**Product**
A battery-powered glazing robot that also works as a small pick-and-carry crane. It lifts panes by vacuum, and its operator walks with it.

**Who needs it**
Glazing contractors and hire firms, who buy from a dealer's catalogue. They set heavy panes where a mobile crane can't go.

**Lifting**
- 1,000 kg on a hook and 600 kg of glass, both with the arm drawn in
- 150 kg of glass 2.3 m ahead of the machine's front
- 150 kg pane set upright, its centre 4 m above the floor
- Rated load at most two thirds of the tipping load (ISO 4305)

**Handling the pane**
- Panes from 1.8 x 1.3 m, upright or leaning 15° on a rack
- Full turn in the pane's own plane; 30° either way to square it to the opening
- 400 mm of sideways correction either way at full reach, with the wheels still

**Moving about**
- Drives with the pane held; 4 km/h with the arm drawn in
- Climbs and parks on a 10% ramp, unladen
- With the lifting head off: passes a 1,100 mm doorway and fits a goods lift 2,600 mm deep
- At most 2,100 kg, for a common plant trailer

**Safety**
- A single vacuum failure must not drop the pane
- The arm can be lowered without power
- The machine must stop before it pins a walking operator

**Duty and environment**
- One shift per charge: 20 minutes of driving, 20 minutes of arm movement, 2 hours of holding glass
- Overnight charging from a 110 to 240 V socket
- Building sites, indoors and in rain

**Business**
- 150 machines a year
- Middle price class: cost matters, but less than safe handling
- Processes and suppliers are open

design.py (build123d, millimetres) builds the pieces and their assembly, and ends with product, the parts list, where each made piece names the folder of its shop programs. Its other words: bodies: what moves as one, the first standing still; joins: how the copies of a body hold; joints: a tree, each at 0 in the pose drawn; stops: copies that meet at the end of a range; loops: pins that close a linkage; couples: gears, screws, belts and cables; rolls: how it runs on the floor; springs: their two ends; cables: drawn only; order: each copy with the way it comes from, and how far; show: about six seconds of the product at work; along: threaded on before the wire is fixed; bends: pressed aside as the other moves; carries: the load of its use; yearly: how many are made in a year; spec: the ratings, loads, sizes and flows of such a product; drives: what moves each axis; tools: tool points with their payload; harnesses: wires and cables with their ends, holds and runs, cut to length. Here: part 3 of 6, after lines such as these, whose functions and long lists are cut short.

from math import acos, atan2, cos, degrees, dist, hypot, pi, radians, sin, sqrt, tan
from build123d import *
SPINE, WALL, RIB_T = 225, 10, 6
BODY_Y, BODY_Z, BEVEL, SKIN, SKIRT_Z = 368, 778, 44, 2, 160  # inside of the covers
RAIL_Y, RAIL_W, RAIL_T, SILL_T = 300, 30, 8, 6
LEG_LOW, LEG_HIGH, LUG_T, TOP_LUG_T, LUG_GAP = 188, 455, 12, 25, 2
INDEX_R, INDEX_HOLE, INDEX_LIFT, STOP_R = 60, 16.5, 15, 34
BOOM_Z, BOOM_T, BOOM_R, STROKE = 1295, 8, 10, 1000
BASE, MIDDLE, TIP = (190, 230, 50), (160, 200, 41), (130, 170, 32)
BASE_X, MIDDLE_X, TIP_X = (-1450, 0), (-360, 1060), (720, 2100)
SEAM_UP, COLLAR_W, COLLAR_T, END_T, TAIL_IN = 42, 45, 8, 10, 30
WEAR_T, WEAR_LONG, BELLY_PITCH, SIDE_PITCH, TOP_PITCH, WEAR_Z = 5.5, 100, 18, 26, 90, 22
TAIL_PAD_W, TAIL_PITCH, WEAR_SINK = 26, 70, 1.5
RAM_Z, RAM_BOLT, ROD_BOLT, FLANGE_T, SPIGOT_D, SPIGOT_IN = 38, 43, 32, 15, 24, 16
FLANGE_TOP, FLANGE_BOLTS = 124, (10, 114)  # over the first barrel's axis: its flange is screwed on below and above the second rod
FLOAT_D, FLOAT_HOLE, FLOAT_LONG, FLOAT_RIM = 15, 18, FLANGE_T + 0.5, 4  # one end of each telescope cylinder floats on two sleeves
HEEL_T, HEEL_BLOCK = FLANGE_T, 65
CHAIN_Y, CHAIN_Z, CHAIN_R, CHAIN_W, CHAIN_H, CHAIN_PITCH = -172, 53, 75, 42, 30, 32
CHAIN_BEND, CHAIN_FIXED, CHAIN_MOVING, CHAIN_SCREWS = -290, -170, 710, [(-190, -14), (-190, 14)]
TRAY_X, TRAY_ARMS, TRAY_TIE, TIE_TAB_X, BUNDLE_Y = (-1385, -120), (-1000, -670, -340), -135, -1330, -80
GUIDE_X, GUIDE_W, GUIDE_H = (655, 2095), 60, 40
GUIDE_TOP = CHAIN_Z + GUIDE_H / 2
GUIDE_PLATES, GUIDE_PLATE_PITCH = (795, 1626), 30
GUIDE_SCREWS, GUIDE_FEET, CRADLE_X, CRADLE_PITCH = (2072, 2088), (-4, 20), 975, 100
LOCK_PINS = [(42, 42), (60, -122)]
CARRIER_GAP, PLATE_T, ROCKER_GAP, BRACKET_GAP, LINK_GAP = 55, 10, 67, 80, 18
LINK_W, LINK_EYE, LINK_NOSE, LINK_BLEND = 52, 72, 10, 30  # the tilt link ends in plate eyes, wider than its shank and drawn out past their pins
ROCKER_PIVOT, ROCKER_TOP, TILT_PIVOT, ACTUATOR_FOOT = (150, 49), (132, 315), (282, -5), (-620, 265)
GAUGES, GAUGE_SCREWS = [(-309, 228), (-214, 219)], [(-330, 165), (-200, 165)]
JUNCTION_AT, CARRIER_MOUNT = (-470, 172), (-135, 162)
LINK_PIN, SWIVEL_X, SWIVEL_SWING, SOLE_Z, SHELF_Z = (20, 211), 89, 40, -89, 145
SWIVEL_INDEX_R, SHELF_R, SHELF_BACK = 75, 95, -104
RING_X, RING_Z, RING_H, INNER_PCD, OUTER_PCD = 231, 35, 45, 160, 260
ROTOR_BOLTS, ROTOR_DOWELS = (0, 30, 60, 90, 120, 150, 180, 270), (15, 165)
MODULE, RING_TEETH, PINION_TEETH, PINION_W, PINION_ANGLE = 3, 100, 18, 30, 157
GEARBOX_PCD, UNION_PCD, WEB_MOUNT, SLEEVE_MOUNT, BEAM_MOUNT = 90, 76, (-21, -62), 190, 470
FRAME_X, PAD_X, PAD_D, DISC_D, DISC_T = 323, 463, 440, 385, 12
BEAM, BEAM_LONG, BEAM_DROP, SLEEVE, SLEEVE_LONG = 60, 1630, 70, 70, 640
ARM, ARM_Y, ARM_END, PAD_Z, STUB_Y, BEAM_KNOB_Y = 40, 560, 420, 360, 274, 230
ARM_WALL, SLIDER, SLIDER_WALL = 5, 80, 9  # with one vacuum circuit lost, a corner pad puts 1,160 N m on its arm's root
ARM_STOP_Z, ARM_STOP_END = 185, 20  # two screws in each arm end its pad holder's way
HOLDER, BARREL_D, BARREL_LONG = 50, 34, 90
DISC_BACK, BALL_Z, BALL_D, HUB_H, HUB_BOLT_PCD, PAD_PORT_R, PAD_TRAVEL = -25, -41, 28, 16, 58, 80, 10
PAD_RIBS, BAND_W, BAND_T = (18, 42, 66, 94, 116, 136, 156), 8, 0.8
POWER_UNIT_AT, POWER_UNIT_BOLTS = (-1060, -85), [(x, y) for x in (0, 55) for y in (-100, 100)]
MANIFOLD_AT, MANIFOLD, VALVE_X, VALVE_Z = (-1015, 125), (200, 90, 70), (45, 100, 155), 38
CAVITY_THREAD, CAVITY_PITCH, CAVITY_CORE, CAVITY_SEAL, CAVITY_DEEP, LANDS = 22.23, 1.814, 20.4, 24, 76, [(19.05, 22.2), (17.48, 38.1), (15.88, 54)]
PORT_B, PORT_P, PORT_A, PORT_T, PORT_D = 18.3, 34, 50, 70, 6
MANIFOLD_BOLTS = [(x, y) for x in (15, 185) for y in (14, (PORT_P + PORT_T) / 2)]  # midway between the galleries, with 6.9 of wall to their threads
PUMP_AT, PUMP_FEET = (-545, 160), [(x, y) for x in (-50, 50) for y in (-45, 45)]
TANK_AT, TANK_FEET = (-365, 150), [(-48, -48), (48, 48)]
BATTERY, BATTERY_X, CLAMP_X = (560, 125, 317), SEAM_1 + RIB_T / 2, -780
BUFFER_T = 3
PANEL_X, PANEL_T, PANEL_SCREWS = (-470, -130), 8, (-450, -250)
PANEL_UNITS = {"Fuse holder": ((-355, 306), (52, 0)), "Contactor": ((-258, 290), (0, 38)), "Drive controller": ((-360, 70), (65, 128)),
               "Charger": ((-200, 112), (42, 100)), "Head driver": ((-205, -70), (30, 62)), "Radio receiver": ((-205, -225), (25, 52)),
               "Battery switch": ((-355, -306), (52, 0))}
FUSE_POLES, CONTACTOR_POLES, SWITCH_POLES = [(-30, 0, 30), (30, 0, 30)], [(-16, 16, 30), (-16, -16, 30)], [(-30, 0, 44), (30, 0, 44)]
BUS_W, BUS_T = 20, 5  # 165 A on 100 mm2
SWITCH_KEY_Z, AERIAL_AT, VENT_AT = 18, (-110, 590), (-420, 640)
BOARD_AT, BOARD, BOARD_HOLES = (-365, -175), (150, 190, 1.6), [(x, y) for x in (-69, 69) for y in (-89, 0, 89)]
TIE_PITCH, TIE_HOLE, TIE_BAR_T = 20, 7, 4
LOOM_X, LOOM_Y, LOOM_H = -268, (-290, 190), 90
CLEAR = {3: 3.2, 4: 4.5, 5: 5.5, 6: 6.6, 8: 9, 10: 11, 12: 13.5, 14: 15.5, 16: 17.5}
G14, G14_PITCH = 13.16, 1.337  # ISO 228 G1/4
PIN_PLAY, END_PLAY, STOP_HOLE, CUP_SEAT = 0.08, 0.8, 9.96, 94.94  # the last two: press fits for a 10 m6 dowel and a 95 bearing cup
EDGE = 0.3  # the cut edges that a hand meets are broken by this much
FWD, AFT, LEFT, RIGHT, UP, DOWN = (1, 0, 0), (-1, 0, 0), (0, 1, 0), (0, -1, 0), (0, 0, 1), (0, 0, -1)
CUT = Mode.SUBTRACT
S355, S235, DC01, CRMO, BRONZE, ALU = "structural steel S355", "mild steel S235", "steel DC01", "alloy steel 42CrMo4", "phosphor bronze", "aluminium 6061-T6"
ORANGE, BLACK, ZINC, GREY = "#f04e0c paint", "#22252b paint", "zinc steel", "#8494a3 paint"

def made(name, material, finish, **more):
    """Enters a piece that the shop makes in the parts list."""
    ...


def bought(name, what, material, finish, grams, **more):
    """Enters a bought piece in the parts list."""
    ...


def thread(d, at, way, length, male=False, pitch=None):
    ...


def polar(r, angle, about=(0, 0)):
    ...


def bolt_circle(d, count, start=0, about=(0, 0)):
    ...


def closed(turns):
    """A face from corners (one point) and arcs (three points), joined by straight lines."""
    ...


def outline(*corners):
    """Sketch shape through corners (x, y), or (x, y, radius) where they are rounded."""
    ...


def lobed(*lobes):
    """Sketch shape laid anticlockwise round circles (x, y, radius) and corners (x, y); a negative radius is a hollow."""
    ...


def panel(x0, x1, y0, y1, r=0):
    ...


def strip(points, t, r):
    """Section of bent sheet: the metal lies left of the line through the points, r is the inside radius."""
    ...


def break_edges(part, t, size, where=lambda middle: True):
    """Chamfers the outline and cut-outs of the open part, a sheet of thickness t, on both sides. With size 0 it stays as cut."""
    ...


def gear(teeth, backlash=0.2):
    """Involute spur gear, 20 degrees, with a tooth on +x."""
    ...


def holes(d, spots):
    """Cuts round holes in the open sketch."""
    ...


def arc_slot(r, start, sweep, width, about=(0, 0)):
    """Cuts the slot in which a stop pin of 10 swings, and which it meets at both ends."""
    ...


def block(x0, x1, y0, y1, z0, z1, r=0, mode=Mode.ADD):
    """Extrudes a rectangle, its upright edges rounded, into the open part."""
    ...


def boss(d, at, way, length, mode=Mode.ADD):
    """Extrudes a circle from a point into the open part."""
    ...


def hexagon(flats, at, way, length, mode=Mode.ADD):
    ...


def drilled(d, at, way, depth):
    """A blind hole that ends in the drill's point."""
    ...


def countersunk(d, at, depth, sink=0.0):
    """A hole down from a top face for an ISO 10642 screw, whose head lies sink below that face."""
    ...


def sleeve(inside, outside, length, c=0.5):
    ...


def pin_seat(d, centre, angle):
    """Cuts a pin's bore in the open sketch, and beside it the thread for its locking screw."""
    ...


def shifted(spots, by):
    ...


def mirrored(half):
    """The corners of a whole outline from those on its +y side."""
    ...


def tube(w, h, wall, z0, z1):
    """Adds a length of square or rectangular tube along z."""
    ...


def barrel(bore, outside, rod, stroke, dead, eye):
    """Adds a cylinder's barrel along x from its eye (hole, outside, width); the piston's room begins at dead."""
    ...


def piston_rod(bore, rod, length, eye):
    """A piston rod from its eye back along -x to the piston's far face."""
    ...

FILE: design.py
RAMS = [f"hydraulic cylinder 50/35 x 1000, 180 bar, fed through its rod, {stage}" for stage in ("stage 1, with sequence and load-holding valves for both stages", "stage 2")]


def ram_barrel(top, bolt_rows, bolt_hole):
    """Adds a telescope cylinder's barrel along x; its flange lies behind x = 0."""
    block(-FLANGE_T, 0, -55, 55, -26, top)
    boss(60, (-FLANGE_T, 0, 0), FWD, STROKE + 125)
    boss(50, (25, 0, 0), FWD, STROKE + 40, CUT)
    boss(35.1, (-FLANGE_T, 0, 0), FWD, 50, CUT)
    for z in bolt_rows:
        for s in (1, -1):
            boss(bolt_hole, (0, s * RAM_BOLT, z), AFT, FLANGE_T, CUT)


def ram_rod(reach, spigot):
    """Its rod: a foot at x = 0, whose spigot holds both oil ways and seals in its socket with radial O-rings, and the piston past reach."""
    with BuildPart() as p:
        block(0, 20, -43, 43, -22, 22)
        chamfer(p.edges().group_by(Axis.X)[0], 3)
        boss(SPIGOT_D - 0.05, (0, 0, 0), AFT, spigot)
        chamfer(p.edges().sort_by(Axis.X)[0], 2)
        boss(35, (20, 0, 0), FWD, reach + 5)
        boss(49.9, (reach + 25, 0, 0), FWD, 40)
        for s in (1, -1):
            boss(10, (0, s * ROD_BOLT, 0), FWD, 20, CUT)
    return p.part


SEQUENCE_LONG, SEQUENCE_SCREWS = 35, [(s * 38, 37) for s in (1, -1)]
ROD_THREADS = [thread(10, (0, s * ROD_BOLT, 0), FWD, 20) for s in (1, -1)]


@bought("First ram barrel", RAMS[0], "steel", "black paint", 10500, threads=[thread(6, (-FLANGE_T, *spot), FWD, 12) for spot in SEQUENCE_SCREWS])
def make_first_ram_barrel():  # its tall flange has the socket for the second rod
    with BuildPart() as p:
        ram_barrel(FLANGE_TOP, FLANGE_BOLTS, CLEAR[10])
        for s in (1, -1):
            boss(CLEAR[10], (0, s * ROD_BOLT, 2 * RAM_Z), AFT, FLANGE_T, CUT)
        boss(SPIGOT_D + 14, (0, 0, 2 * RAM_Z), AFT, SPIGOT_IN + 8)
        boss(SPIGOT_D, (0, 0, 2 * RAM_Z), AFT, SPIGOT_IN + 1, CUT)
        for spot in SEQUENCE_SCREWS:
            boss(6, (-FLANGE_T, *spot), FWD, 12, CUT)
    return p.part


@bought("Sequence valve", "flanged block with two sequence valves and two load-holding valves for two rod-fed telescope cylinders", "steel", ZINC, 680)
def make_sequence_valve():
    """On the first barrel's flange, between the two stages: the first runs right out before the second starts, and the second right in before the first.
    Each stage has its own holding valve here, and the boom's length tells where both stand"""
    with BuildPart() as p:
        block(-FLANGE_T - SEQUENCE_LONG, -FLANGE_T, -46, 46, 24, 50, 2)
        for s in (1, -1):
            hexagon(19, (-FLANGE_T - SEQUENCE_LONG, s * 16, 37), AFT, 6)
        for spot in SEQUENCE_SCREWS:
            boss(CLEAR[6], (-FLANGE_T, *spot), AFT, SEQUENCE_LONG, CUT)
    return p.part


@bought("First ram rod", RAMS[0], "steel", "chrome", 7200, threads=ROD_THREADS)
def make_first_ram_rod():
    return ram_rod(MIDDLE_X[0] + TAIL_IN - BASE_X[0], FLOAT_LONG + FLOAT_RIM + SPIGOT_IN)


@bought("Second ram barrel", RAMS[1], "steel", "black paint", 9300)
def make_second_ram_barrel():
    with BuildPart() as p:
        ram_barrel(26, [0], FLOAT_HOLE)
    return p.part


@bought("Second ram rod", RAMS[1], "steel", "chrome", 6900, threads=ROD_THREADS)
def make_second_ram_rod():
    return ram_rod(TIP_X[0] - MIDDLE_X[0], SPIGOT_IN)


@bought("Heel valve", "double counterbalance valve block for a rod-fed telescope cylinder, G1/4", "aluminium", ZINC, 3100)
def make_heel_valve():
    with BuildPart() as p:
        block(-HEEL_BLOCK, 0, -80, 80, -36, 44, 4)
        boss(SPIGOT_D, (0, 0, 0), AFT, SPIGOT_IN + 1, CUT)
        for s in (1, -1):
            hexagon(22, (-HEEL_BLOCK, s * 60, 16), AFT, 14)
            boss(14, (-HEEL_BLOCK - 14, s * 60, 16), AFT, 16)
            hexagon(19, (-35, s * 80, 16), (0, s, 0), 16)
            hexagon(17, (-35, s * 45, 44), UP, 6)
            boss(CLEAR[10], (0, s * ROD_BOLT, 0), AFT, HEEL_BLOCK, CUT)
    return p.part


@bought("Boom sensor", "two-channel length sensor with two draw wires of 3 m and two inclinometers, CAN, 24 V", "aluminium", "black plastic", 650)
def make_boom_sensor():
    with BuildPart() as p:
        block(-65, 65, -14, 14, 0, 5, 5)
        block(-44, 44, -50, 34, 0, 36, 16)
        with GridLocations(110, 0, 2, 1):
            Hole(CLEAR[6] / 2)
    return p.part


# ---------------------------------------------------------------- Energy chain and its guides
CHAIN, CHAIN_END_SCREW = "energy chain 38 x 26, bend radius 75, 43 links, with steel end bracket", 14


@bought("Chain end", CHAIN, "steel", ZINC, 85, threads=[thread(5, (CHAIN_END_SCREW, s * CHAIN_W / 2, -4), (0, s, 0), 6) for s in (1, -1)])
def make_chain_end():
    y, z = CHAIN_W / 2, CHAIN_H / 2
    with BuildPart() as p:
        block(0, 26, -y - 2, y + 2, z, z + 2)
        for s in (1, -1):
            block(-20, 26, s * y, s * (y + 2), -z, z)
            block(2, 26, s * y, s * (GUIDE_W / 2 - 3), -z, z - 6)
        boss(5, (CHAIN_END_SCREW, -GUIDE_W / 2, -4), LEFT, GUIDE_W, CUT)
    return p.part


@bought("Energy chain", CHAIN, "PA6", "black plastic", 900, flexible=True)
def make_energy_chain():
    upper, lower, wall = CHAIN_MOVING - CHAIN_BEND, CHAIN_FIXED - CHAIN_BEND, 1.5

    def band(half):
        a, b = CHAIN_R + half, CHAIN_R - half
        return closed([[(upper, a)], [(0, a), (-a, 0), (0, -a)], [(lower, -a)], [(lower, -b)], [(0, -b), (-b, 0), (0, b)], [(upper, b)]])

    links = [Pos(x, CHAIN_R) for x in range(CHAIN_PITCH // 2, upper - 10, CHAIN_PITCH)] + [Rot(0, 0, a) * Pos(0, CHAIN_R) for a in range(12, 180, 26)]
    with BuildPart() as p:
        with BuildSketch():
            add(band(CHAIN_H / 2))
        extrude(amount=CHAIN_W / 2, both=True)
        with BuildSketch():
            add(band(CHAIN_H / 2 - wall))
        extrude(amount=CHAIN_W / 2 - wall, both=True, mode=CUT)
        with Locations(*links):
            Box(15, CHAIN_H + 6, 22, mode=CUT)
            Box(2, CHAIN_H - 8, CHAIN_W, mode=CUT)
        for x, z in CHAIN_SCREWS:
            boss(CLEAR[5], (x - CHAIN_BEND, -CHAIN_R, z), (0, -1, 0), CHAIN_H, CUT)
            boss(10, (x - CHAIN_BEND, -CHAIN_R, z), (0, 1, 0), CHAIN_H, CUT)
    return p.part


@made("Chain tray", S235, "#5f93b4 paint")
def make_chain_tray(edge=EDGE):
    with BuildPart() as p:
        with BuildSketch(Plane.YZ.offset(TRAY_X[0])):
            add(strip([(-36, 50), (-36, 0), (36, 0), (36, 50)], 3, 3))
        extrude(amount=TRAY_X[1] - TRAY_X[0])
        for x in TRAY_ARMS:
            countersunk(4, (x, 0, 3), 3)
        for spot in CHAIN_SCREWS:
            boss(CLEAR[5], (*spot, 0), UP, 3, CUT)
        with Locations((TRAY_TIE, 9), (TRAY_TIE, -9)):
            Hole(TIE_HOLE / 2)
        break_edges(p.part, 3, edge)
    return p.part


@made("Tray arm", S235, ORANGE)
def make_tray_arm():
    with BuildPart() as p:
        with BuildSketch():
            add(panel(-20, 20, CHAIN_Y - 25, 10))
            holes(4, [(0, CHAIN_Y)])
            holes(TIE_HOLE, [(0, BUNDLE_Y + s * TIE_PITCH / 2) for s in (1, -1)])
        extrude(amount=RAIL_T)
    return p.part


@made("Tie tab", S235, ORANGE)
def make_tie_tab():
    with BuildPart() as p:
        block(-10, 10, BUNDLE_Y - 18, -10, 0, SILL_T)
        with Locations((0, BUNDLE_Y)), GridLocations(0, TIE_PITCH, 1, 2):
            Hole(TIE_HOLE / 2)
    return p.part


CABLE_EXIT, HOSE_EXIT, EXIT_SLOT, GUIDE_TIES = 1710, 1995, (120, 36), (770, 1012, 1440, 1867)


@bought("Slot grommet", "oblong rubber grommet for a 120 x 36 slot in 3 mm sheet", "rubber", "black rubber", 9)
def make_slot_grommet():
    x, y = (size / 2 for size in EXIT_SLOT)
    with BuildPart() as p:
        for grow, z0, z1 in ((1, -4.5, -3), (0, -3, 0), (3, 0, 1.5)):
            block(-x - grow, x + grow, -y - grow, y + grow, z0, z1, 12 + grow)
        block(2 - x, x - 2, 2 - y, y - 2, -4.5, 1.5, 10, CUT)
    return p.part


@made("Guide channel", S235, GREY)
def make_guide_channel(edge=EDGE):
    half = GUIDE_W / 2
    with BuildPart() as p:
        with BuildSketch(Plane.YZ.offset(GUIDE_X[0])):
            add(strip([(half, -GUIDE_H), (half, 0), (-half, 0), (-half, -GUIDE_H)], 3, 3))
        extrude(amount=GUIDE_X[1] - GUIDE_X[0])
        with BuildSketch(), Locations((CABLE_EXIT, 0), (HOSE_EXIT, 0)):
            RectangleRounded(*EXIT_SLOT, 12)
        extrude(amount=-3, mode=CUT)
        for x in GUIDE_SCREWS:
            boss(CLEAR[6], (x, 0, 0), DOWN, 3, CUT)
        boss(CLEAR[5], (CHAIN_MOVING + CHAIN_END_SCREW, -half, -GUIDE_H / 2 - 4), LEFT, GUIDE_W, CUT)
        with Locations(*mirrored([(x, GUIDE_PLATE_PITCH / 2) for x in GUIDE_PLATES])):
            Hole(5 / 2)
        with Locations(*[(x, s * 18) for x in GUIDE_TIES for s in (1, -1)]):
            Hole(TIE_HOLE / 2)
        if edge:
            chamfer(p.edges(Select.LAST).filter_by(GeomType.CIRCLE), edge)
        break_edges(p.part, 3, edge)
    return p.part


@made("Guide plate", S235, ZINC)
def make_guide_plate():  # the top of a hose clamp; ties hold the bundle beneath it
    with BuildPart() as p:
        with BuildSketch():
            RectangleRounded(30, GUIDE_PLATE_PITCH + 14, 3)
            holes(CLEAR[5], mirrored([(0, GUIDE_PLATE_PITCH / 2)]))
        extrude(amount=3)
    return p.part


@made("Guide bracket", S235, ZINC)
def make_guide_bracket():
    wall = -TIP[0] / 2
    with BuildPart() as p:
        with BuildSketch(Plane.YZ):
            add(strip([(wall, -110), (wall, GUIDE_TOP + 4), (CHAIN_Y - GUIDE_W / 2, GUIDE_TOP + 4)], 4, 5))
        extrude(amount=16, both=True)
        for z in GUIDE_FEET:
            boss(CLEAR[8], (0, wall, z), RIGHT, 4, CUT)
        for x in GUIDE_SCREWS:
            boss(CLEAR[6], (x - sum(GUIDE_SCREWS) / 2, CHAIN_Y, GUIDE_TOP), UP, 4, CUT)
    return p.part


@bought("Vacuum couplings", "twin quick coupling block for 8 mm vacuum hose", "brass", "chrome", 260)
def make_vacuum_couplings():
    with BuildPart() as p:
        block(-16, 16, -30, 30, 0, 22, 3)
        for s in (1, -1):
            boss(16, (-26, s * 18, 11), FWD, 72)
            boss(20, (20, s * 18, 11), FWD, 16)
        with GridLocations(GUIDE_SCREWS[1] - GUIDE_SCREWS[0], 0, 2, 1):
            Hole(CLEAR[6] / 2)
    return p.part


CRADLE_Z = WEAR_Z + 3


@made("Cradle arm", S235, BLACK)
def make_cradle_arm():
    root, x1 = -MIDDLE[0] / 2 - COLLAR_T, MIDDLE_X[1] - 12
    with BuildPart() as p:
        with BuildSketch():
            add(outline((x1, root), (x1 - 22, root), (x1 - 22, CHAIN_Y + 20, 8), (CRADLE_X - 65, CHAIN_Y + 20, 5), (CRADLE_X - 65, CHAIN_Y - 20, 5), (x1, CHAIN_Y - 20, 5)))
            holes(6, [(CRADLE_X + s * CRADLE_PITCH / 2, CHAIN_Y) for s in (1, -1)])
        extrude(amount=RIB_T)
    return p.part


CRADLE_FLOOR = GUIDE_TOP - GUIDE_H - CRADLE_Z - 0.5

@made("Guide cradle", "acetal (POM)", "black plastic")
def make_guide_cradle():
    with BuildPart() as p:
        block(-70, 70, -42, 42, 0, 45)
        block(-70, 70, -GUIDE_W / 2 - 1, GUIDE_W / 2 + 1, CRADLE_FLOOR, 45, mode=CUT)
        for s in (1, -1):
            countersunk(6, (s * CRADLE_PITCH / 2, 0, CRADLE_FLOOR), CRADLE_FLOOR, WEAR_SINK)
    return p.part


# ---------------------------------------------------------------- Head carrier and tilt linkage
# The edges of the arm that anchors the tilt actuator; the lower one clears the boom's collars when it is drawn in.
CARRIER_BACK = [(100, 105, 35), (-60, 153, 30), (-175, 167, 30), (-480, 262, -55)]
CARRIER_BELLY = [(-115, 91, -40), (-78, 116), (-45, 116), (-11, 87, -15)]


@made("Carrier plate", S355, BLACK)
def make_carrier_plate(edge=EDGE):
    with BuildPart() as p:
        with BuildSketch():
            add(lobed((*LOCK_PINS[1], 32), (190, -105, -85), (*TILT_PIVOT, 36), (205, 55, 30), *CARRIER_BACK, (*ACTUATOR_FOOT, 40), (-580, 175, 40), *CARRIER_BELLY, (4, -70)))
            holes(25, LOCK_PINS)
            pin_seat(30, ACTUATOR_FOOT, 270)
            holes(35, [ROCKER_PIVOT])
            holes(50.4, [TILT_PIVOT])
            holes(6, [*GAUGE_SCREWS, *shifted([(-42, 0), (42, 0)], JUNCTION_AT)])
            holes(3, [CARRIER_MOUNT])
        extrude(amount=PLATE_T)
        break_edges(p.part, PLATE_T, edge)
    return p.part


@made("Carrier doubler", S355, BLACK)
def make_carrier_doubler():  # welded inside each plate's arm, which then bears the actuator's 40 kN at 230 MPa
    with BuildPart() as p:
        with BuildSketch():
            add(lobed((4, 84), (134, 84), *CARRIER_BACK, (-520, 222), (-520, 135), *CARRIER_BELLY))
            holes(12, GAUGE_SCREWS)
        extrude(amount=PLATE_T)
    return p.part


@made("Carrier tie", S355, BLACK)
def make_carrier_tie():
    with BuildPart() as p:
        block(-40, 40, -CARRIER_GAP, CARRIER_GAP, 0, PLATE_T)
    return p.part


@made("Carrier brace", S355, BLACK)
def make_carrier_brace():
    with BuildPart() as p:
        block(-40, 40, PLATE_T - CARRIER_GAP, CARRIER_GAP - PLATE_T, 0, PLATE_T)
    return p.part


@made("Tilt boss", S355, BLACK)
def make_tilt_boss():
    return sleeve(35, 50, 2 * (BRACKET_GAP - LUG_GAP))


LOCK_GRIP, LINCH_AT = 2 * (CARRIER_GAP + PLATE_T), 3 + END_PLAY


@made("Lock pin", CRMO, ZINC)
def make_lock_pin():
    r, end = (25 - 0.3) / 2, LOCK_GRIP + 14
    with BuildPart() as p:
        with BuildSketch(Plane.XZ):
            add(outline((0, -8), (18, -8), (19, -7), (19, 0), (r, 0), (r, end - 4), (r - 2, end), (0, end)))
        revolve(axis=Axis.Z)
        boss(6.2, (0, -15, LOCK_GRIP + LINCH_AT), LEFT, 30, CUT)
    return p.part


@bought("Linch pin", "linch pin clip 6 mm, DIN 11023", "spring steel", ZINC, 22)
def make_linch_pin():
    with BuildPart() as p:
        boss(6, (0, -22, 0), LEFT, 38)
        block(-5, 5, 12.6, 30, -3, 11, 2)
        with Locations((0, 7.1, 10.8)):
            Torus(19, 1.6)
    return p.part


@made("Rocker", S355, ZINC)
def make_rocker(edge=EDGE):
    length, bow, half = dist(ROCKER_PIVOT, ROCKER_TOP), 16, 26
    with BuildPart() as p:
        with BuildSketch():
            SlotArc(Edge.make_three_point_arc((0, 0), (length / 2, bow), (length, 0)), 2 * half)
            pin_seat(30, (0, 0), 0)
            pin_seat(30, (length, 0), 180)
        extrude(amount=PLATE_T)
        break_edges(p.part, PLATE_T, edge)
    return p.part


LINK_END = (TILT_PIVOT[0] + LINK_PIN[0], TILT_PIVOT[1] + LINK_PIN[1])
LINK_LONG = dist(ROCKER_TOP, LINK_END)


@made("Link plate", S355, ZINC)
def make_link_plate():
    with BuildPart() as p:
        with BuildSketch() as sketch:
            add(panel(0, LINK_LONG, -LINK_W / 2, LINK_W / 2))
            with Locations((-LINK_NOSE / 2, 0), (LINK_LONG + LINK_NOSE / 2, 0)):
                SlotCenterToCenter(LINK_NOSE, LINK_EYE)
            fillet(sketch.vertices().filter_by_position(Axis.X, 1, LINK_LONG - 1), LINK_BLEND)
            holes(35, [(0, 0), (LINK_LONG, 0)])
        extrude(amount=PLATE_T)
    return p.part


@made("Link web", S355, ZINC)
def make_link_web():
    with BuildPart() as p:
        block(-65, 65, -LINK_GAP, LINK_GAP, -RIB_T / 2, RIB_T / 2)
    return p.part


@made("Short spacer", S235, ZINC)
def make_short_spacer():
    return sleeve(30.5, 40, ROCKER_GAP - LINK_GAP - PLATE_T - LUG_GAP)


@made("Long spacer", S235, ZINC)
def make_long_spacer():
    return sleeve(30.5, 40, BRACKET_GAP - LINK_GAP - PLATE_T - LUG_GAP)


ACTUATOR = "electro-hydraulic linear actuator 24 V 530 W, 60/32 x 400, 10 mm/s, pulls 35 kN (relief 200 bar, 40 kN), with bushed eyes and load-holding valves"


@bought("Tilt actuator", ACTUATOR, "aluminium", "black paint", 10300)
def make_tilt_actuator():
    with BuildPart() as p:
        block(36, 84, -38, 38, -32, 112, 10)  # pump, oil tank and motor
        boss(72, (84, 0, 74), FWD, 180)
        hexagon(17, (400, 0, 32), UP, 11)  # bleed plug
        boss(75, (554, 0, 0), FWD, 18)  # gland
        barrel(60, 70, 32, 400, 112, (30, 52, 2 * LINK_GAP - END_PLAY))
    return p.part


@bought("Tilt rod", ACTUATOR, "steel", "chrome", 2600)
def make_tilt_rod():
    rod = piston_rod(60, 32, 515, (30, 50, 2 * LINK_GAP - END_PLAY))
    with BuildPart() as p:
        add(rod)
        for y in (-9, 9):  # a grease nipple over each of the eye's bushes
            hexagon(9, (0, y, 24), UP, 6)
            boss(6.5, (0, y, 30), UP, 8)
    return p.part


@made("Gauge plate", "stainless steel 304", "stainless steel")
def make_gauge_plate():
    (x0, z0), (x1, z1) = GAUGES
    with BuildPart() as p:
        with BuildSketch():
            add(lobed((x0 - 36, 160, 6), (x1 + 26, 160, 6), (x1, z1, 44), ((x0 + x1) / 2 + 5, z0 + 52, -25), (x0, z0, 44)))
            holes(63.5, GAUGES)  # EN 837 panel gauge, size 63
            holes(CLEAR[6], GAUGE_SCREWS)
            holes(3, [spot for centre in GAUGES for spot in bolt_circle(75, 3, 90, centre)])
        extrude(amount=3)
    return p.part


@made("Gauge spacer", S235, ZINC)
def make_gauge_spacer():
    with BuildPart() as p:
        boss(14, (0, 0, 0), UP, 32)
        Hole(CLEAR[6] / 2)
    return p.part


GAUGE, GAUGE_PORTS = "panel vacuum gauge 63 mm with front flange and Y fitting", (0, 32)


@bought("Vacuum gauge", GAUGE, "stainless steel", "chrome", 170)
def make_vacuum_gauge():
    with BuildPart() as p:
        with BuildSketch(Plane.XZ):
            add(outline((0, -28), (31.5, -28), (31.5, 0), (41, 0), (41, 2), (34, 2), (33, 8), (27, 8), (27, 5), (29, 5), (29, 3), (0, 3)))
        revolve(axis=Axis.Z)
        boss(14, (0, 0, -28), DOWN, 22)
        for angle in GAUGE_PORTS:
            boss(12, (0, 0, -42), (*polar(1, angle), 0), 24)
        with Locations(*bolt_circle(75, 3, 90)):
            Hole(CLEAR[3] / 2)
    return p.part


@bought("Gauge dial", GAUGE, "aluminium", "white paint", 10)
def make_gauge_dial():
    with BuildPart() as p:
        boss(58, (0, 0, 0), UP, 2)
        with Locations((0, 0, 2)), PolarLocations(23, 11, -45, 297):
            Box(7, 1.2, 1, mode=CUT)
        with BuildSketch(Plane.XY.offset(2)):
            add(lobed((0, 0, 3), polar(19, -55)))
        extrude(amount=1.5)
    return p.part


@bought("Junction box", "junction box IP65 with two sockets and a lead, 24 V 28 A", "PA6", "black plastic", 220)
def make_junction_box():
    with BuildPart() as p:
        block(-50, 50, -12, 12, 0, 4, 4)
        block(-33, 33, -30, 30, 0, 46, 6)
        with GridLocations(84, 0, 2, 1):
            Hole(CLEAR[6] / 2)
    return p.part


# ---------------------------------------------------------------- Wrist
@made("Bracket side", S355, BLACK)
def make_bracket_side(edge=EDGE):
    with BuildPart() as p:
        with BuildSketch():
            add(outline((-38, SOLE_Z - 6, 6), (76, SOLE_Z - 6, 4), (76, SOLE_Z + 22, 6), (36, -35, 20), (22, 100, 60), (30, 165, 20), (62, 205, 30), (12, 305, 8), (-30, 305, 8),
                        (-30, 150), (-24, 70, 10), (-38, 50, 10)))
            add(panel(10, 50, 284, 294, 3))
            for centre in ((0, 0), LINK_PIN):
                pin_seat(30, centre, 90)
        extrude(amount=PLATE_T)
        break_edges(p.part, PLATE_T, edge)
    return p.part


@made("Bracket sole", S355, BLACK)
def make_bracket_sole():
    with BuildPart() as p:
        with BuildSketch():
            add(lobed((-47, -BRACKET_GAP), (-13, -BRACKET_GAP), (0, 0, 54), (-13, BRACKET_GAP), (-47, BRACKET_GAP)))
            pin_seat(30, (0, 0), 180)
            arc_slot(STOP_R, -SWIVEL_SWING, 2 * SWIVEL_SWING, 12)
        extrude(amount=LUG_T)
    return p.part


@made("Bracket shelf", S355, BLACK)
def make_bracket_shelf():
    with BuildPart() as p:
        with BuildSketch():
            add(panel(SHELF_BACK, 0, -BRACKET_GAP, BRACKET_GAP))
            Circle(SHELF_R)
            add(panel(SHELF_BACK, SHELF_R + 1, -BRACKET_GAP, BRACKET_GAP), mode=Mode.INTERSECT)
            holes(30, [(0, 0)])
            holes(INDEX_HOLE, [polar(SWIVEL_INDEX_R, k * SWIVEL_SWING / 2) for k in range(-2, 3)])
        extrude(amount=LUG_T)
    return p.part


YOKE_LONG, YOKE_WEB, YOKE_GAP = RING_X - LUG_T - SWIVEL_X, 45, 50


def yoke_plate(hole, r):
    with BuildPart() as p:
        with BuildSketch():
            add(lobed((0, 0, 32), *mirrored([(YOKE_LONG - YOKE_WEB, -62), (YOKE_LONG, -62)])))
            holes(35, [(0, 0)])
            holes(hole, [(r, 0)])
        extrude(amount=LUG_T)
    return p.part


@made("Lower yoke plate", S355, ZINC)
def make_lower_yoke_plate():
    return yoke_plate(STOP_HOLE, STOP_R)


@made("Upper yoke plate", S355, ZINC)
def make_upper_yoke_plate():
    return yoke_plate(24, SWIVEL_INDEX_R)


@made("Yoke web", S355, ZINC)
def make_yoke_web():
    with BuildPart() as p:
        with BuildSketch():
            add(panel(-YOKE_WEB, 0, SOLE_Z + 2 * LUG_T + LUG_GAP - RING_Z, SHELF_Z + LUG_T + LUG_GAP - RING_Z))
            holes(3, [WEB_MOUNT])
        extrude(amount=RAIL_T)
    return p.part


PINION_AT, GEARBOX_SEAT = polar(MODULE * (RING_TEETH + PINION_TEETH) / 2, PINION_ANGLE), 50


@made("Ring plate", S355, ZINC)
def make_ring_plate(edge=EDGE):
    with BuildPart() as p:
        with BuildSketch():
            add(lobed((-55, -105, 18), (55, -105, 18), (0, 0, 112), (50, 160, 18), (-50, 160, 18), (*PINION_AT, 78)))
            holes(60, [(0, 0)])
            holes(GEARBOX_SEAT, [PINION_AT])
            holes(STOP_HOLE, bolt_circle(INNER_PCD, 2))  # reamed with the gearbox's seat after welding: the dowels set the mesh
            holes(CLEAR[12], bolt_circle(INNER_PCD, 8, 22.5))
            holes(CLEAR[8], bolt_circle(GEARBOX_PCD, 4, 45, PINION_AT))
            holes(6, bolt_circle(UNION_PCD, 2, 90))
        extrude(amount=LUG_T)
        break_edges(p.part, LUG_T, edge)
    return p.part


@made("Swivel handle", S235, ZINC)
def make_swivel_handle():
    with BuildPart() as p:
        with BuildSketch(Plane.XZ):
            add(strip([(0, 0), (0, 85), (-135, 85)], RIB_T, 10))
        extrude(amount=15, both=True)
    return p.part


@made("Handle grip", S235, ZINC)
def make_handle_grip():
    with BuildPart() as p:
        with BuildSketch():
            add(outline((-18, 0), (18, 0), (18, 36, 10), (58, 118, 6), (42, 126, 6), (4, 50, 10), (-18, 44, 6)))
        extrude(amount=RAIL_T)
    return p.part


SLEWING_RING = "sealed four-point slewing bearing with external gear, module 3, 100 teeth, two dowel holes in each ring"


@bought("Slewing inner ring", SLEWING_RING, "steel", "steel", 5200, threads=[thread(12, (*spot, 0), UP, 24) for spot in bolt_circle(INNER_PCD, 8, 22.5)])
def make_slewing_inner_ring():
    with BuildPart() as p:
        with BuildSketch(Plane.XZ):
            add(outline((65, 0), (100, 0), (100, 16), (106, 22), (100, 28), (100, RING_H - 6), (65, RING_H - 6)))
        revolve(axis=Axis.Z)
        for spot in bolt_circle(INNER_PCD, 8, 22.5):
            boss(12, (*spot, 0), UP, 24, CUT)
        for spot in bolt_circle(INNER_PCD, 2):
            boss(10.04, (*spot, 0), UP, 14, CUT)
    return p.part


@bought("Slewing gear ring", SLEWING_RING, "steel", ZINC, 9800, threads=[thread(12, (*spot, RING_H), DOWN, 24) for spot in bolt_circle(OUTER_PCD, 12)])
def make_slewing_gear_ring():
    with BuildPart() as p:
        with BuildSketch(Plane.XY.offset(9)):
            add(gear(RING_TEETH), rotation=PINION_ANGLE + 180 / RING_TEETH)
        extrude(amount=PINION_W - 2)
        boss(286, (0, 0, 6), UP, RING_H - 6)
        with BuildSketch(Plane.XZ):
            add(outline((0, 0), (100.1, 0), (100.1, 16), (106.1, 22), (100.1, 28), (100.1, RING_H), (0, RING_H)))
        revolve(axis=Axis.Z, mode=CUT)
        for spot in bolt_circle(OUTER_PCD, 12):
            boss(12, (*spot, RING_H), DOWN, 24, CUT)
        for a in ROTOR_DOWELS:
            boss(10.04, (*polar(OUTER_PCD / 2, a), RING_H), DOWN, 14, CUT)
    return p.part


GEARMOTOR = "DC gear motor 24 V 250 W, 360:1 through a self-locking worm, with a 24 V brake on its own leads"
WORM_AT = (-45, -62)  # the worm's axis: beside the output, and behind the mounting face


@bought("Worm gearbox", GEARMOTOR, "aluminium", "#b9bcc6 paint", 3900, threads=[thread(8, (*spot, 0), DOWN, 16) for spot in bolt_circle(GEARBOX_PCD, 4, 45)])
def make_worm_gearbox():
    x, z = WORM_AT
    with BuildPart() as p:
        with BuildSketch(Plane.XZ):
            add(outline((0, 4), (24.98, 4), (24.98, 0), (58, 0), (58, -16), (65, -24, 6), (65, -92, 6), (56, -100), (56, -104), (66, -104), (66, -112), (34, -112), (32, -117), (20, -117), (20, -112), (0, -112)))
        revolve(axis=Axis.Z)
        with BuildSketch(Plane.XZ.offset(-68)):
            with Locations((x, z)):
                RectangleRounded(72, 72, 24)
        extrude(amount=160)
        for y in (68, -70):  # the bands round the worm's bearings
            with BuildSketch(Plane.XZ.offset(-y)), Locations((x, z)):
                RectangleRounded(76, 76, 26)
            extrude(amount=22)
        hexagon(14, (*polar(45, 202.5), -112), DOWN, 6)  # oil plug
        boss(56, (x, 68, z), (0, 1, 0), 5)
        boss(62, (x, -92, z), (0, -1, 0), 16)
        boss(22, (x - 36, 20, z), AFT, 3)
        boss(25.1, (0, 0, 4), DOWN, 130, CUT)
        for spot in bolt_circle(GEARBOX_PCD, 4, 45):
            boss(8, (*spot, 0), DOWN, 16, CUT)
        for spot in bolt_circle(106, 8):
            boss(8.5, (*spot, -112), UP, 7, CUT)
    return p.part


@bought("Planetary stage", GEARMOTOR, "steel", "aluminium", 1300)
def make_planetary_stage():
    with BuildPart() as p:
        boss(80, (0, 0, 0), UP, 55)
        chamfer(p.edges().sort_by(Axis.Z)[0], 4)
        with PolarLocations(40, 4, 45):
            Cylinder(6, 50, mode=CUT)
    return p.part


@bought("Rotation motor", GEARMOTOR, "steel", "black paint", 3800)
def make_rotation_motor():
    with BuildPart() as p:
        with BuildSketch(Plane.XZ):
            add(outline((0, 0), (45, 0), (45, 16), (43, 17), (43, 140), (44, 141), (44, 172, 4), (0, 172)))
        revolve(axis=Axis.Z)
        boss(24, (-40, 0, 140), AFT, 24)
    return p.part


PINION_Z = LUG_T + 8


@bought("Gearbox shaft", GEARMOTOR, "steel", "steel", 700, threads=[thread(6, (0, 0, PINION_Z + PINION_W - 0.5), DOWN, 16)])
def make_gearbox_shaft():
    with BuildPart() as p:
        boss(24.98, (0, 0, -124), UP, 124 + PINION_Z + PINION_W - 0.5)
        boss(32, (0, 0, 4.2), UP, PINION_Z - 4.2)
        boss(32, (0, 0, -112.2), DOWN, 4)
        block(8, 15.5, -3.99, 3.99, PINION_Z + 2, PINION_Z + PINION_W - 3)  # key 8 x 7, DIN 6885
        boss(6, (0, 0, PINION_Z + PINION_W), DOWN, 16.5, CUT)
    return p.part


@made("Pinion", CRMO, "blackened steel")
def make_pinion():
    with BuildPart() as p:
        with BuildSketch():
            add(gear(PINION_TEETH))
            holes(25, [(0, 0)])
            add(panel(0, 15.8, -4, 4), mode=CUT)  # keyway, DIN 6885
        extrude(amount=PINION_W)
    return p.part


@made("Pinion guard", DC01, ZINC)
def make_pinion_guard():  # ends 5 from the ring's teeth
    arc = [polar(35, 67.5 - 45 * k) for k in range(4)]
    with BuildPart() as p:
        with BuildSketch(Plane.YZ):
            add(strip([(-22, arc[0][1]), *arc, (-22, arc[-1][1])], SKIN, SKIN))
        extrude(amount=PINION_W + 12)
    return p.part


UNION = "two-passage vacuum rotary union with three outlets a passage"
UNION_PORTS = (86, 104, 122)


@bought("Union housing", UNION, "aluminium", "aluminium", 420)
def make_union_housing():
    with BuildPart() as p:
        boss(92, (0, 0, 0), DOWN, 8)
        boss(54, (0, 0, 0), DOWN, 66)
        boss(30.1, (0, 0, 0), DOWN, 58, CUT)
        boss(38.2, (0, 0, -49.9), DOWN, 8.2, CUT)
        with Locations(*bolt_circle(UNION_PCD, 2, 90)):
            Hole(CLEAR[6] / 2)
    return p.part


@bought("Union rotor", UNION, "aluminium", "aluminium", 560)
def make_union_rotor():
    with BuildPart() as p:
        block(-20, 20, -20, 20, 1, 134, 6)
        boss(30, (0, 0, 1), DOWN, 55)
        boss(38, (0, 0, -50), DOWN, 8)
    return p.part


# ---------------------------------------------------------------- Pad frame
@made("Rotor plate", S355, ZINC)
def make_rotor_plate():
    with BuildPart() as p:
        with BuildSketch():
            Circle(148)
            RectangleRounded(41, 41, 5, mode=CUT)  # turns the union's rotor without centring it
            holes(STOP_HOLE, [polar(OUTER_PCD / 2, a) for a in ROTOR_DOWELS])
            holes(CLEAR[12], [polar(OUTER_PCD / 2, a) for a in ROTOR_BOLTS])
        extrude(amount=LUG_T)
    return p.part


def lock_holes(size, places):
    """Holes in a tube's rear wall for the studs of the star knobs."""
    for z in places:
        boss(10.5, (-size / 2, 0, z), FWD, size / 2, CUT)


@made("Centre sleeve", S355, ZINC)
def make_centre_sleeve():
    with BuildPart() as p:
        tube(SLEEVE, SLEEVE, 4, -SLEEVE_LONG / 2, SLEEVE_LONG / 2)
        chamfer(p.edges().filter_by(Plane.XY), EDGE)
        lock_holes(SLEEVE, (-BEAM_KNOB_Y, BEAM_KNOB_Y))
        for s in (1, -1):
            boss(3, (SLEEVE / 2, 0, s * SLEEVE_MOUNT), AFT, 4, CUT)
    return p.part


@made("Main beam", S355, ZINC)
def make_main_beam():  # the outer holes set the cross arms wider, for long panes
    with BuildPart() as p:
        tube(BEAM, BEAM, 4, -BEAM_LONG / 2, BEAM_LONG / 2)
        chamfer(p.edges().filter_by(Plane.XY), EDGE)
        lock_holes(BEAM, [s * y for s in (1, -1) for y in (BEAM_KNOB_Y, ARM_Y, BEAM_LONG / 2 - 45)])
        for s in (1, -1):
            boss(3, (BEAM / 2, 0, s * BEAM_MOUNT), AFT, 4, CUT)
    return p.part


@made("Arm sleeve", S355, ZINC)
def make_arm_sleeve():
    with BuildPart() as p:
        tube(SLIDER, SLIDER, SLIDER_WALL, -30, 30)
        lock_holes(SLIDER, (0,))
    return p.part


def arm_tube(length, places, screws=()):
    with BuildPart() as p:
        tube(ARM, ARM, ARM_WALL, 0, length)
        lock_holes(ARM, [length - z for z in places])
        for z in screws:
            boss(6, (0, -ARM / 2, length - z), LEFT, ARM, CUT)
    return p.part


@made("Upper arm", S355, ZINC)
def make_upper_arm():
    return arm_tube(ARM_END + BEAM_DROP - SLIDER / 2, (ARM_END - PAD_Z, 190), (ARM_STOP_END, ARM_END - ARM_STOP_Z))


@made("Lower arm", S355, ZINC)
def make_lower_arm():
    return arm_tube(ARM_END + 30 - BEAM_DROP - SLIDER / 2, (ARM_END + 30 - PAD_Z, 220), (ARM_STOP_END, ARM_END + 30 - ARM_STOP_Z))


@made("Stub arm", S355, ZINC)
def make_stub_arm():
    return arm_tube(BEAM_DROP + 45 - SLEEVE / 2, (45,))


@bought("Tube plug", "ribbed plug for square tube 40 x 40 x 5", "LDPE", "black plastic", 9)
def make_tube_plug():
    half = ARM / 2 - ARM_WALL
    with BuildPart() as p:
        block(-ARM / 2, ARM / 2, -ARM / 2, ARM / 2, 0, 5, 2 * ARM_WALL)
        block(-half, half, -half, half, -14, 0, ARM_WALL + 0.5)
    return p.part


@bought("Weld nut", "weld nut DIN 929 M10", S235, ZINC, 10, threads=[thread(10, (0, 0, 0), UP, 8)])
def make_weld_nut():
    with BuildPart() as p:
        hexagon(17, (0, 0, 0), UP, 8)
        Hole(5)
    return p.part


def star_knob(stud):
    """Its stud passes a hole in the inner tube and presses that tube's far wall against the sleeve."""
    with BuildPart() as p:
        with BuildSketch(Plane.XY.offset(10)):
            Circle(21)
            holes(14, bolt_circle(48, 7))
        extrude(amount=13)
        boss(20, (0, 0, 0), UP, 10)
        boss(10, (0, 0, 0), DOWN, stud)
    return p.part


@bought("Long star knob", "star knob screw M10 x 80, DIN 6336", "steel", "black plastic", 73, threads=[thread(10, (0, 0, 0), DOWN, 80, True)])
def make_long_star_knob():
    return star_knob(80)


@bought("Short star knob", "star knob screw M10 x 55, DIN 6336", "steel", "black plastic", 58, threads=[thread(10, (0, 0, 0), DOWN, 55, True)])
def make_short_star_knob():
    return star_knob(55)


@made("Holder sleeve", S355, ZINC)
def make_holder_sleeve():
    with BuildPart() as p:
        tube(HOLDER, HOLDER, 4, -26, 26)
        lock_holes(HOLDER, (0,))
    return p.part


@made("Holder barrel", S355, ZINC)
def make_holder_barrel():
    return sleeve(22, BARREL_D, BARREL_LONG)


# The pads' pieces stand along z, with the pad's face at z = 0.
BUSH_FRONT, BUSH_BACK = FRAME_X - PAD_X + BARREL_LONG / 2 + 4, FRAME_X - PAD_X - BARREL_LONG / 2 - 4


@made("Pad stem", CRMO, ZINC)
def make_pad_stem():
    r, collar, stop, end = BALL_D / 2, 9.5, BUSH_FRONT + PAD_TRAVEL, BUSH_BACK - 22
    ball = [(collar, BALL_Z - sqrt(r * r - collar * collar)), (r, BALL_Z), polar(r, 60, (0, BALL_Z))]
    with BuildPart() as p:
        with BuildSketch(Plane.XZ):
            add(closed([*[[c] for c in ((0, end), (4.8, end), (6, end + 1.2), (6, BUSH_BACK), (7.5, BUSH_BACK), (8, BUSH_BACK + 1), (8, stop), (collar, stop))], ball, [(0, ball[2][1])]]))
        revolve(axis=Axis.Z)
    return p.part


SPRING_WIRE, SPRING_D, SPRING_FITTED = 3.5, 27, BALL_Z - HUB_H - BUSH_FRONT


@made("Pad spring", "spring steel", ZINC)
def make_pad_spring():
    with BuildPart() as p:
        boss(SPRING_D, (0, 0, 0), UP, SPRING_FITTED)
        Hole(SPRING_D / 2 - SPRING_WIRE)
    return p.part


SOCKET_R = BALL_D / 2 + 0.05
SOCKET_EDGE = SOCKET_R * tan(radians(22.5))  # where the bore round the ball turns into its 45 degree seat


@made("Pad hub", ALU, "#c8142d anodised aluminium")
def make_pad_hub():
    with BuildPart() as p:
        with BuildSketch(Plane.XZ):
            add(outline((SOCKET_R, 0), (38, 0), (38, 7), (37, 8), (20, 8), (18, HUB_H), (11, HUB_H), (11, SOCKET_EDGE + SOCKET_R - 11), (SOCKET_R, SOCKET_EDGE)))
        revolve(axis=Axis.Z)
        with Locations(*bolt_circle(HUB_BOLT_PCD, 8)):  # every second one takes a bolt
            Hole(CLEAR[8] / 2)
    return p.part


@made("Ball seat", ALU, "aluminium")
def make_ball_seat():  # welded to the disc, so that no screw hole opens into the vacuum
    high = DISC_BACK - BALL_Z
    with BuildPart() as p:
        with BuildSketch(Plane.XZ):
            add(outline((SOCKET_R, 0), (40, 0), (44, 4), (44, high), (7, high), (7, SOCKET_EDGE + SOCKET_R - 7), (SOCKET_R, SOCKET_EDGE)))
        revolve(axis=Axis.Z)
        with Locations(*bolt_circle(HUB_BOLT_PCD, 4, 45)):
            Hole(4)
    return p.part


@made("Pad disc", ALU, "aluminium")
def make_pad_disc():
    with BuildPart() as p:
        with BuildSketch():
            Circle(DISC_D / 2)
            holes(G14, [(PAD_PORT_R, 0)])
        extrude(amount=DISC_T)
    return p.part


@made("Pad lip", "rubber EPDM", "#3a3c42 rubber")
def make_pad_lip():
    """The sealing lip, in one with a mat over the disc. The mat's rings bear the glass, which spans 30 at most."""
    r, rim, face, seat = DISC_D / 2, PAD_D / 2, DISC_BACK + DISC_T, DISC_BACK + BAND_W + 1
    mat, land = face + 2.5, face + 5
    with BuildPart() as p:
        with BuildSketch(Plane.XZ):
            for rib in PAD_RIBS:
                add(outline((rib - 5, mat), (rib + 5, mat), (rib + 4, land), (rib - 4, land)))
        revolve(axis=Axis.Z)
        with Locations((0, 0, land)), PolarLocations(0, 2, 0, 180):  # channels to the port
            Box(DISC_D, 6, 10, mode=CUT)
        with BuildSketch(Plane.XZ):
            add(outline((r, DISC_BACK), (r + 4, DISC_BACK), (r + 4, seat), (r + 9, seat), (rim, -2), (rim, 0), (rim - 4, 0), (r + 2, land), (r - 18, land), (r - 19, mat), (0, mat), (0, face), (r, face)))
        revolve(axis=Axis.Z)
        boss(14, (PAD_PORT_R, 0, face), UP, 5, CUT)
    return p.part


@bought("Pad band", "worm-drive band clamp 8 mm wide, for 393 across", "stainless steel", "stainless steel", 78)
def make_pad_band():
    r = DISC_D / 2 + 4
    with BuildPart() as p:
        boss(2 * (r + BAND_T), (0, 0, 0), UP, BAND_W)
        block(r - 1, r + 9, -11, 11, 0, BAND_W, 2)
        hexagon(6, (r + 5, 11, BAND_W / 2), LEFT, 7)
        Hole(r)
    return p.part


@bought("Pad elbow", "elbow fitting G1/4 for 8 mm hose, with sealing ring and filter disc", "brass", "chrome", 48, threads=[thread(G14, (0, 0, 0), DOWN, 9, True, G14_PITCH)])
def make_pad_elbow():
    with BuildPart() as p:
        boss(G14, (0, 0, 0), DOWN, 9)
        hexagon(19, (0, 0, 0), UP, 7)
        block(-8, 8, -8, 8, 7, 27, 3)
        boss(13, (0, 0, 18), FWD, 30)
        hexagon(15, (16, 0, 18), FWD, 10)
        boss(6, (0, 0, -9), UP, 30, CUT)
        boss(5, (0, 0, 18), FWD, 30, CUT)
    return p.part


# ---------------------------------------------------------------- Hydraulics, vacuum and electrics
@bought("Power unit", "hydraulic power unit 24 V 3 kW, IP54, gear pump 2.5 cc, 180 bar relief, filter, 15 L tank, filled", "steel", "dark grey paint", 36000)
def make_power_unit():
    with BuildPart() as p:
        block(-265, -35, -125, 125, 12, 272)
        fillet(p.edges(), 22)
        block(-35, 35, -65, 65, 8, 205, 5)
        block(-30, 75, -115, 115, 0, 8, 10)
        boss(150, (35, 0, 135), FWD, 190)
        boss(130, (225, 0, 135), FWD, 16)
        block(170, 210, -35, 35, 195, 222, 5)
        boss(50, (-190, -50, 272), UP, 28)
        boss(70, (-110, -60, 272), UP, 40)
        for spot in POWER_UNIT_BOLTS:
            boss(CLEAR[10], (*spot, 0), UP, 8, CUT)
    return p.part


def cavity_steps():
    """Each 30 degree lead-in of a cavity: its wide and narrow diameter, and the depth at which it ends. The first seats the valve's O-ring."""
    bores = [CAVITY_CORE, *[d for d, _ in LANDS]]
    return [(CAVITY_SEAL, CAVITY_CORE, (CAVITY_SEAL - CAVITY_CORE) * sqrt(3) / 2), *[(wide, *land) for wide, land in zip(bores, LANDS)]]


# Each port: its mouth, its way, and how deep its tap drill and its passage go. The galleries are drilled from both ends, and plugged at the front.
MANIFOLD_PORTS = [*[((x, y, MANIFOLD[2]), DOWN, 15, MANIFOLD[2] - VALVE_Z) for x in VALVE_X for y in (PORT_A, PORT_B)],
                  *[((x, y, VALVE_Z), way, 24, VALVE_X[1]) for x, way in ((0, FWD), (MANIFOLD[0], AFT)) for y in (PORT_P, PORT_T)]]


@made("Manifold", ALU, "aluminium")
def make_manifold():
    """Three stepped cartridge cavities on a pressure and a tank gallery, each with two work ports on top. No seal passes over a port."""
    long, wide, high = MANIFOLD
    wall = [corner for a, b, z in cavity_steps() for corner in ((a / 2, z - (a - b) * sqrt(3) / 2), (b / 2, z))]
    with BuildPart() as p:
        block(0, long, 0, wide, 0, high)
        for x in VALVE_X:
            section = Pos(x, 0, VALVE_Z) * outline((0, 0), *wall, (wall[-1][0], CAVITY_DEEP), (0, CAVITY_DEEP + 0.6 * wall[-1][0]))
            revolve(section, Axis((x, 0, VALVE_Z), LEFT), mode=CUT)
            boss(CAVITY_THREAD, (x, 0, VALVE_Z), LEFT, 16, CUT)
        for at, way, core, depth in MANIFOLD_PORTS:
            drilled(PORT_D, at, way, depth)
            drilled(11.8, at, way, core)
            boss(G14, at, way, 12, CUT)
        for spot in MANIFOLD_BOLTS:
            boss(CLEAR[8], (*spot, 0), UP, high, CUT)
    return p.part


@bought("Cartridge valve", "proportional 4/3 cartridge valve for cavity VC10-4, 7/8-14 UNF, with seals and two coils 24 V 12 W", "steel", "black plastic", 620,
        threads=[thread(CAVITY_THREAD, (0, 0, 0), DOWN, 12, True, CAVITY_PITCH)])
def make_cartridge_valve():
    with BuildPart() as p:
        boss(CAVITY_THREAD, (0, 0, 0), DOWN, 12)
        for d, z in LANDS:  # the cage leaves a ring of oil at each port, and has an O-ring on each land
            boss(d - 3, (0, 0, 0), DOWN, z + 1)
            boss(d - 0.1, (0, 0, -z - 1), DOWN, 7)
            boss(d, (0, 0, -z - 3.5), DOWN, 2)
        hexagon(27, (0, 0, 0), UP, 9)
        boss(18, (0, 0, 9), UP, 102)
        for z in (11, 57):
            boss(40, (0, 0, z), UP, 44)
    return p.part


@bought("Hose adapter", "straight hydraulic adapter G1/4 with bonded seal", "steel", ZINC, 35, threads=[thread(G14, (0, 0, 0), DOWN, 9, True, G14_PITCH)])
def make_hose_adapter():
    with BuildPart() as p:
        boss(G14, (0, 0, -9), UP, 29)
        hexagon(19, (0, 0, 0), UP, 8)
        Hole(3)
    return p.part


@bought("Port plug", "hexagon socket plug G1/4 with soft seal, DIN 908", "steel", ZINC, 16, threads=[thread(G14, (0, 0, 0), DOWN, 9, True, G14_PITCH)])
def make_port_plug():
    with BuildPart() as p:
        boss(G14, (0, 0, 0), DOWN, 9)
        boss(19, (0, 0, 0), UP, 5)
        hexagon(6, (0, 0, 5), DOWN, 7, CUT)
    return p.part


@bought("Vacuum pump", "diaphragm vacuum pump 24 V 48 W, 30 L/min", "aluminium", "aluminium", 2100)
def make_vacuum_pump():
    with BuildPart() as p:
        block(-60, 60, -54, 54, 0, 5, 8)
        block(5, 70, -34, 34, 5, 110, 8)
        boss(64, (5, 0, 42), AFT, 85)
        with Locations(*PUMP_FEET):
            Hole(CLEAR[6] / 2)
    return p.part


@bought("Vacuum tank", "vacuum reservoir 1.5 L with water separator, drain cock, check valve, two vacuum switches and release valve 24 V", "aluminium", "#2a62b8 paint", 1900)
def make_vacuum_tank():
    with BuildPart() as p:
        boss(108, (0, 0, 5), UP, 185)
        fillet(p.edges().sort_by(Axis.Z)[-1], 22)
        block(-58, 58, -58, 58, 0, 5, 8)
        block(-25, 25, -22, 22, 190, 235, 4)
        boss(16, (0, 0, 0), DOWN, 24)  # the drain cock is turned from under the floor
        block(-18, 18, -3, 3, -36, -24, 2)
        with Locations(*TANK_FEET):
            Hole(CLEAR[6] / 2)
    return p.part


POLES = [(BATTERY[0] - 12, y, BATTERY[2] + 4) for y in (-32, 32)]


@bought("Battery", "front-terminal AGM battery 12 V 180 Ah, M8 terminals", "ABS", "#6d7278 plastic", 58000)
def make_battery():
    long, wide, high = BATTERY
    with BuildPart() as p:
        block(0, long, -wide / 2, wide / 2, 0, high - 12, 6)
        block(0, long - 55, -wide / 2, wide / 2, high - 12, high, 6)
        chamfer(p.edges().group_by(Axis.Z)[-1], 4)
        for x, y, z in POLES:
            boss(22, (x - 14, y, high - 12), UP, 5)
            block(x - 5, x, y - 10, y + 10, high - 12, z + 10)
    return p.part


@made("Battery clamp", S235, ZINC)
def make_battery_clamp():
    with BuildPart() as p:
        with BuildSketch(Plane.YZ):
            add(strip([(0, 56), (0, 0), (BATTERY[1] + BUFFER_T, 0), (BATTERY[1] + BUFFER_T, -40)], 4, 5))
        extrude(amount=45, both=True)
        with BuildSketch(Plane.XZ), Locations((-25, 40), (25, 40)):
            SlotOverall(CLEAR[8] + 6, CLEAR[8], rotation=90)  # it is pressed down on the battery, then screwed tight
        extrude(amount=-4, mode=CUT)
    return p.part


@bought("Battery buffer", "self-adhesive sponge rubber pad 60 x 20 x 3", "rubber EPDM", "black rubber", 2)
def make_battery_buffer():  # takes up the tolerance of the battery's case
    with BuildPart() as p:
        block(-30, 30, -10, 10, 0, BUFFER_T)
    return p.part


@made("Battery stop", S235, BLACK)
def make_battery_stop():
    with BuildPart() as p:
        block(0, RAIL_T, -40, 40, 0, RAIL_W)
    return p.part


def unit_screws(name):
    (x, y), (dx, dy) = PANEL_UNITS[name]
    return [(x + dx, y + dy), (x - dx, y - dy)]


LOOM_FEET = (LOOM_Y[0] - 16, LOOM_Y[1] + 16)


@made("Loom bar", DC01, ZINC)
def make_loom_bar():
    a, b = LOOM_Y
    with BuildPart() as p:
        with BuildSketch(Plane.YZ):
            add(strip([(a - 24, 0), (a, 0), (a, LOOM_H - SKIN), (b, LOOM_H - SKIN), (b, 0), (b + 24, 0)], SKIN, SKIN))
        extrude(amount=8, both=True)
        for y in LOOM_FEET:
            boss(CLEAR[5], (0, y, 0), UP, SKIN, CUT)
    return p.part


@made("Electrics panel", "aluminium 5052-H32", "aluminium")
def make_electrics_panel():
    x0, x1 = PANEL_X
    with BuildPart() as p:
        with BuildSketch():
            add(outline(*mirrored([(x1, 290, 5), (x1 - 55, 340, 5), (x0, 340, 5)])))
            holes(CLEAR[5], [(x, s * (SPINE + WALL / 2)) for x in PANEL_SCREWS for s in (1, -1)])
            holes(5, [spot for name in PANEL_UNITS for spot in unit_screws(name)] + [(LOOM_X, y) for y in LOOM_FEET])
            holes(3, shifted(BOARD_HOLES, BOARD_AT))
        extrude(amount=PANEL_T)
    return p.part


def unit_foot(name):
    """Adds the 4 mm foot of a unit on the electrics panel, with its two screw holes."""
    dx, dy = PANEL_UNITS[name][1]
    block(-max(dx + 8, 20), max(dx + 8, 20), -max(dy + 8, 20), max(dy + 8, 20), 0, 4, 4)
    for s in (1, -1):
        boss(CLEAR[5], (s * dx, s * dy, 0), UP, 4, CUT)

@bought("Fuse holder", "fuse holder 32 V with a slow fuse of 200 A (drives) and blade fuses of 20 A (charger), 7.5 A (controls) and 2 x 5 A (vacuum), brass terminals", "PBT-GF30", "black plastic", 180,
        threads=[thread(8, FUSE_POLES[1], DOWN, 18)])
def make_fuse_holder():
    with BuildPart() as p:
        unit_foot("Fuse holder")
        block(-43, 43, -19, 19, 4, 30, 4)
        block(-16, 16, -12, 12, 30, 40, 2)
        boss(8, FUSE_POLES[1], DOWN, 18, CUT)
    return p.part


@bought("Battery switch", "battery master switch 48 V 300 A", "PBT-GF30", "black plastic", 260)
def make_battery_switch():
    with BuildPart() as p:
        unit_foot("Battery switch")
        block(-43, 43, -19, 19, 4, SWITCH_POLES[0][2], 4)
        boss(24, (0, -19, SWITCH_KEY_Z), RIGHT, 39)
        boss(12, (0, -58, SWITCH_KEY_Z), LEFT, 20, CUT)
    return p.part


@bought("Switch key", "battery master switch 48 V 300 A", "PA6", "red plastic", 15)
def make_switch_key():
    with BuildPart() as p:
        boss(12, (0, 0, -20), UP, 30)
        boss(30, (0, 0, 8), UP, 3)
        block(-22, 22, -4, 4, 11, 28, 3)
    return p.part


@bought("Contactor", "main contactor 24 V 250 A with a 30 A fused tap, brass terminals", "PBT-GF30", "black plastic", 800, threads=[thread(8, pole, DOWN, 18) for pole in CONTACTOR_POLES])
def make_contactor():
    with BuildPart() as p:
        unit_foot("Contactor")
        block(-30, 52, -30, 30, 4, 30, 5)
        boss(50, (25, 0, 30), UP, 44)
        for pole in CONTACTOR_POLES:
            boss(8, pole, DOWN, 18, CUT)
    return p.part


CONTROLLER_STUDS = {name: (-55, 102 - 34 * k, 70) for k, name in enumerate(("B+", "U", "V", "W", "P+", "P-", "B-"))}


@bought("Drive controller", "combined AC traction and DC pump controller 24 V 350 A with brake output, CAN", "aluminium", "#30343a plastic", 3200,
        threads=[thread(8, CONTROLLER_STUDS["B+"], DOWN, 18)])
def make_drive_controller():
    with BuildPart() as p:
        unit_foot("Drive controller")
        block(-72, 72, -119, 119, 4, 58, 8)
        for stud in CONTROLLER_STUDS.values():
            boss(18, stud, DOWN, 12)
        boss(8, CONTROLLER_STUDS["B+"], DOWN, 18, CUT)
    return p.part


def on_unit(name, at):
    """A point of a unit, on the electrics panel."""
    return Vector(PANEL_UNITS[name][0]) + at


# Where two terminals stand too close for a cable with its lugs, a bar joins them. It is tinned, and insulated with epoxy except at its ends.
BUSBARS = {"Contactor busbar": (on_unit("Fuse holder", FUSE_POLES[1]), on_unit("Contactor", CONTACTOR_POLES[0])),
           "Controller busbar": (on_unit("Contactor", CONTACTOR_POLES[1]), on_unit("Drive controller", CONTROLLER_STUDS["B+"]))}


@made("Contactor busbar", "copper", "#c4161c paint")
def make_contactor_busbar():
    a, b = BUSBARS["Contactor busbar"]
    with BuildPart() as p:
        with BuildSketch(Plane.XY.offset(a.Z)):
            add(lobed((a.X, a.Y, BUS_W / 2), (b.X, b.Y, BUS_W / 2)))
            holes(CLEAR[8], [(a.X, a.Y), (b.X, b.Y)])
        extrude(amount=BUS_T)
    return p.part


@made("Controller busbar", "copper", "#c4161c paint")
def make_controller_busbar():
    (a, b), half = BUSBARS["Controller busbar"], BUS_W / 2
    step = b.Y + 2 * BUS_W
    with BuildPart() as p:
        with BuildSketch(Plane.YZ.offset(b.X)):
            add(strip([(b.Y - half, b.Z), (step, b.Z), (step, a.Z), (a.Y + half, a.Z)], BUS_T, BUS_T))
        extrude(amount=half, both=True)
        block(b.X, a.X + half, a.Y - half, a.Y + half, a.Z, a.Z + BUS_T)
        for pole in (a, b):
            boss(CLEAR[8], pole, UP, BUS_T, CUT)
    return p.part


@bought("Charger", "battery charger 110-240 V to 24 V 15 A, double insulated, IP65, with mains fuse, fixed mains cord and a drive-inhibit contact that opens on mains", "aluminium", "aluminium", 2300)
def make_charger():
    with BuildPart() as p:
        unit_foot("Charger")
        block(-48, 48, -90, 90, 4, 62, 5)
        with Locations((0, 0, 62)), GridLocations(11, 0, 8, 1):
            Box(6, 180, 20, mode=CUT)
    return p.part


@bought("Charging inlet", "round 3-pole device connector 250 V 16 A with sealing cap, M20x1.5, IP67", "PA6", "#2a62b8 plastic", 35, threads=[thread(20, (0, 0, 0), DOWN, 14, True, 1.5)])
def make_charging_inlet():
    with BuildPart() as p:
        boss(28, (0, 0, 0), UP, 24)
        fillet(p.edges().sort_by(Axis.Z)[-1], 3)
        hexagon(30, (0, 0, 0), UP, 6)
        boss(20, (0, 0, 0), DOWN, 14)
    return p.part


ENCLOSURE = "junction box 120 x 80 x 57, IP66, with back gasket, threaded entry, brass inserts and gasketed lid"
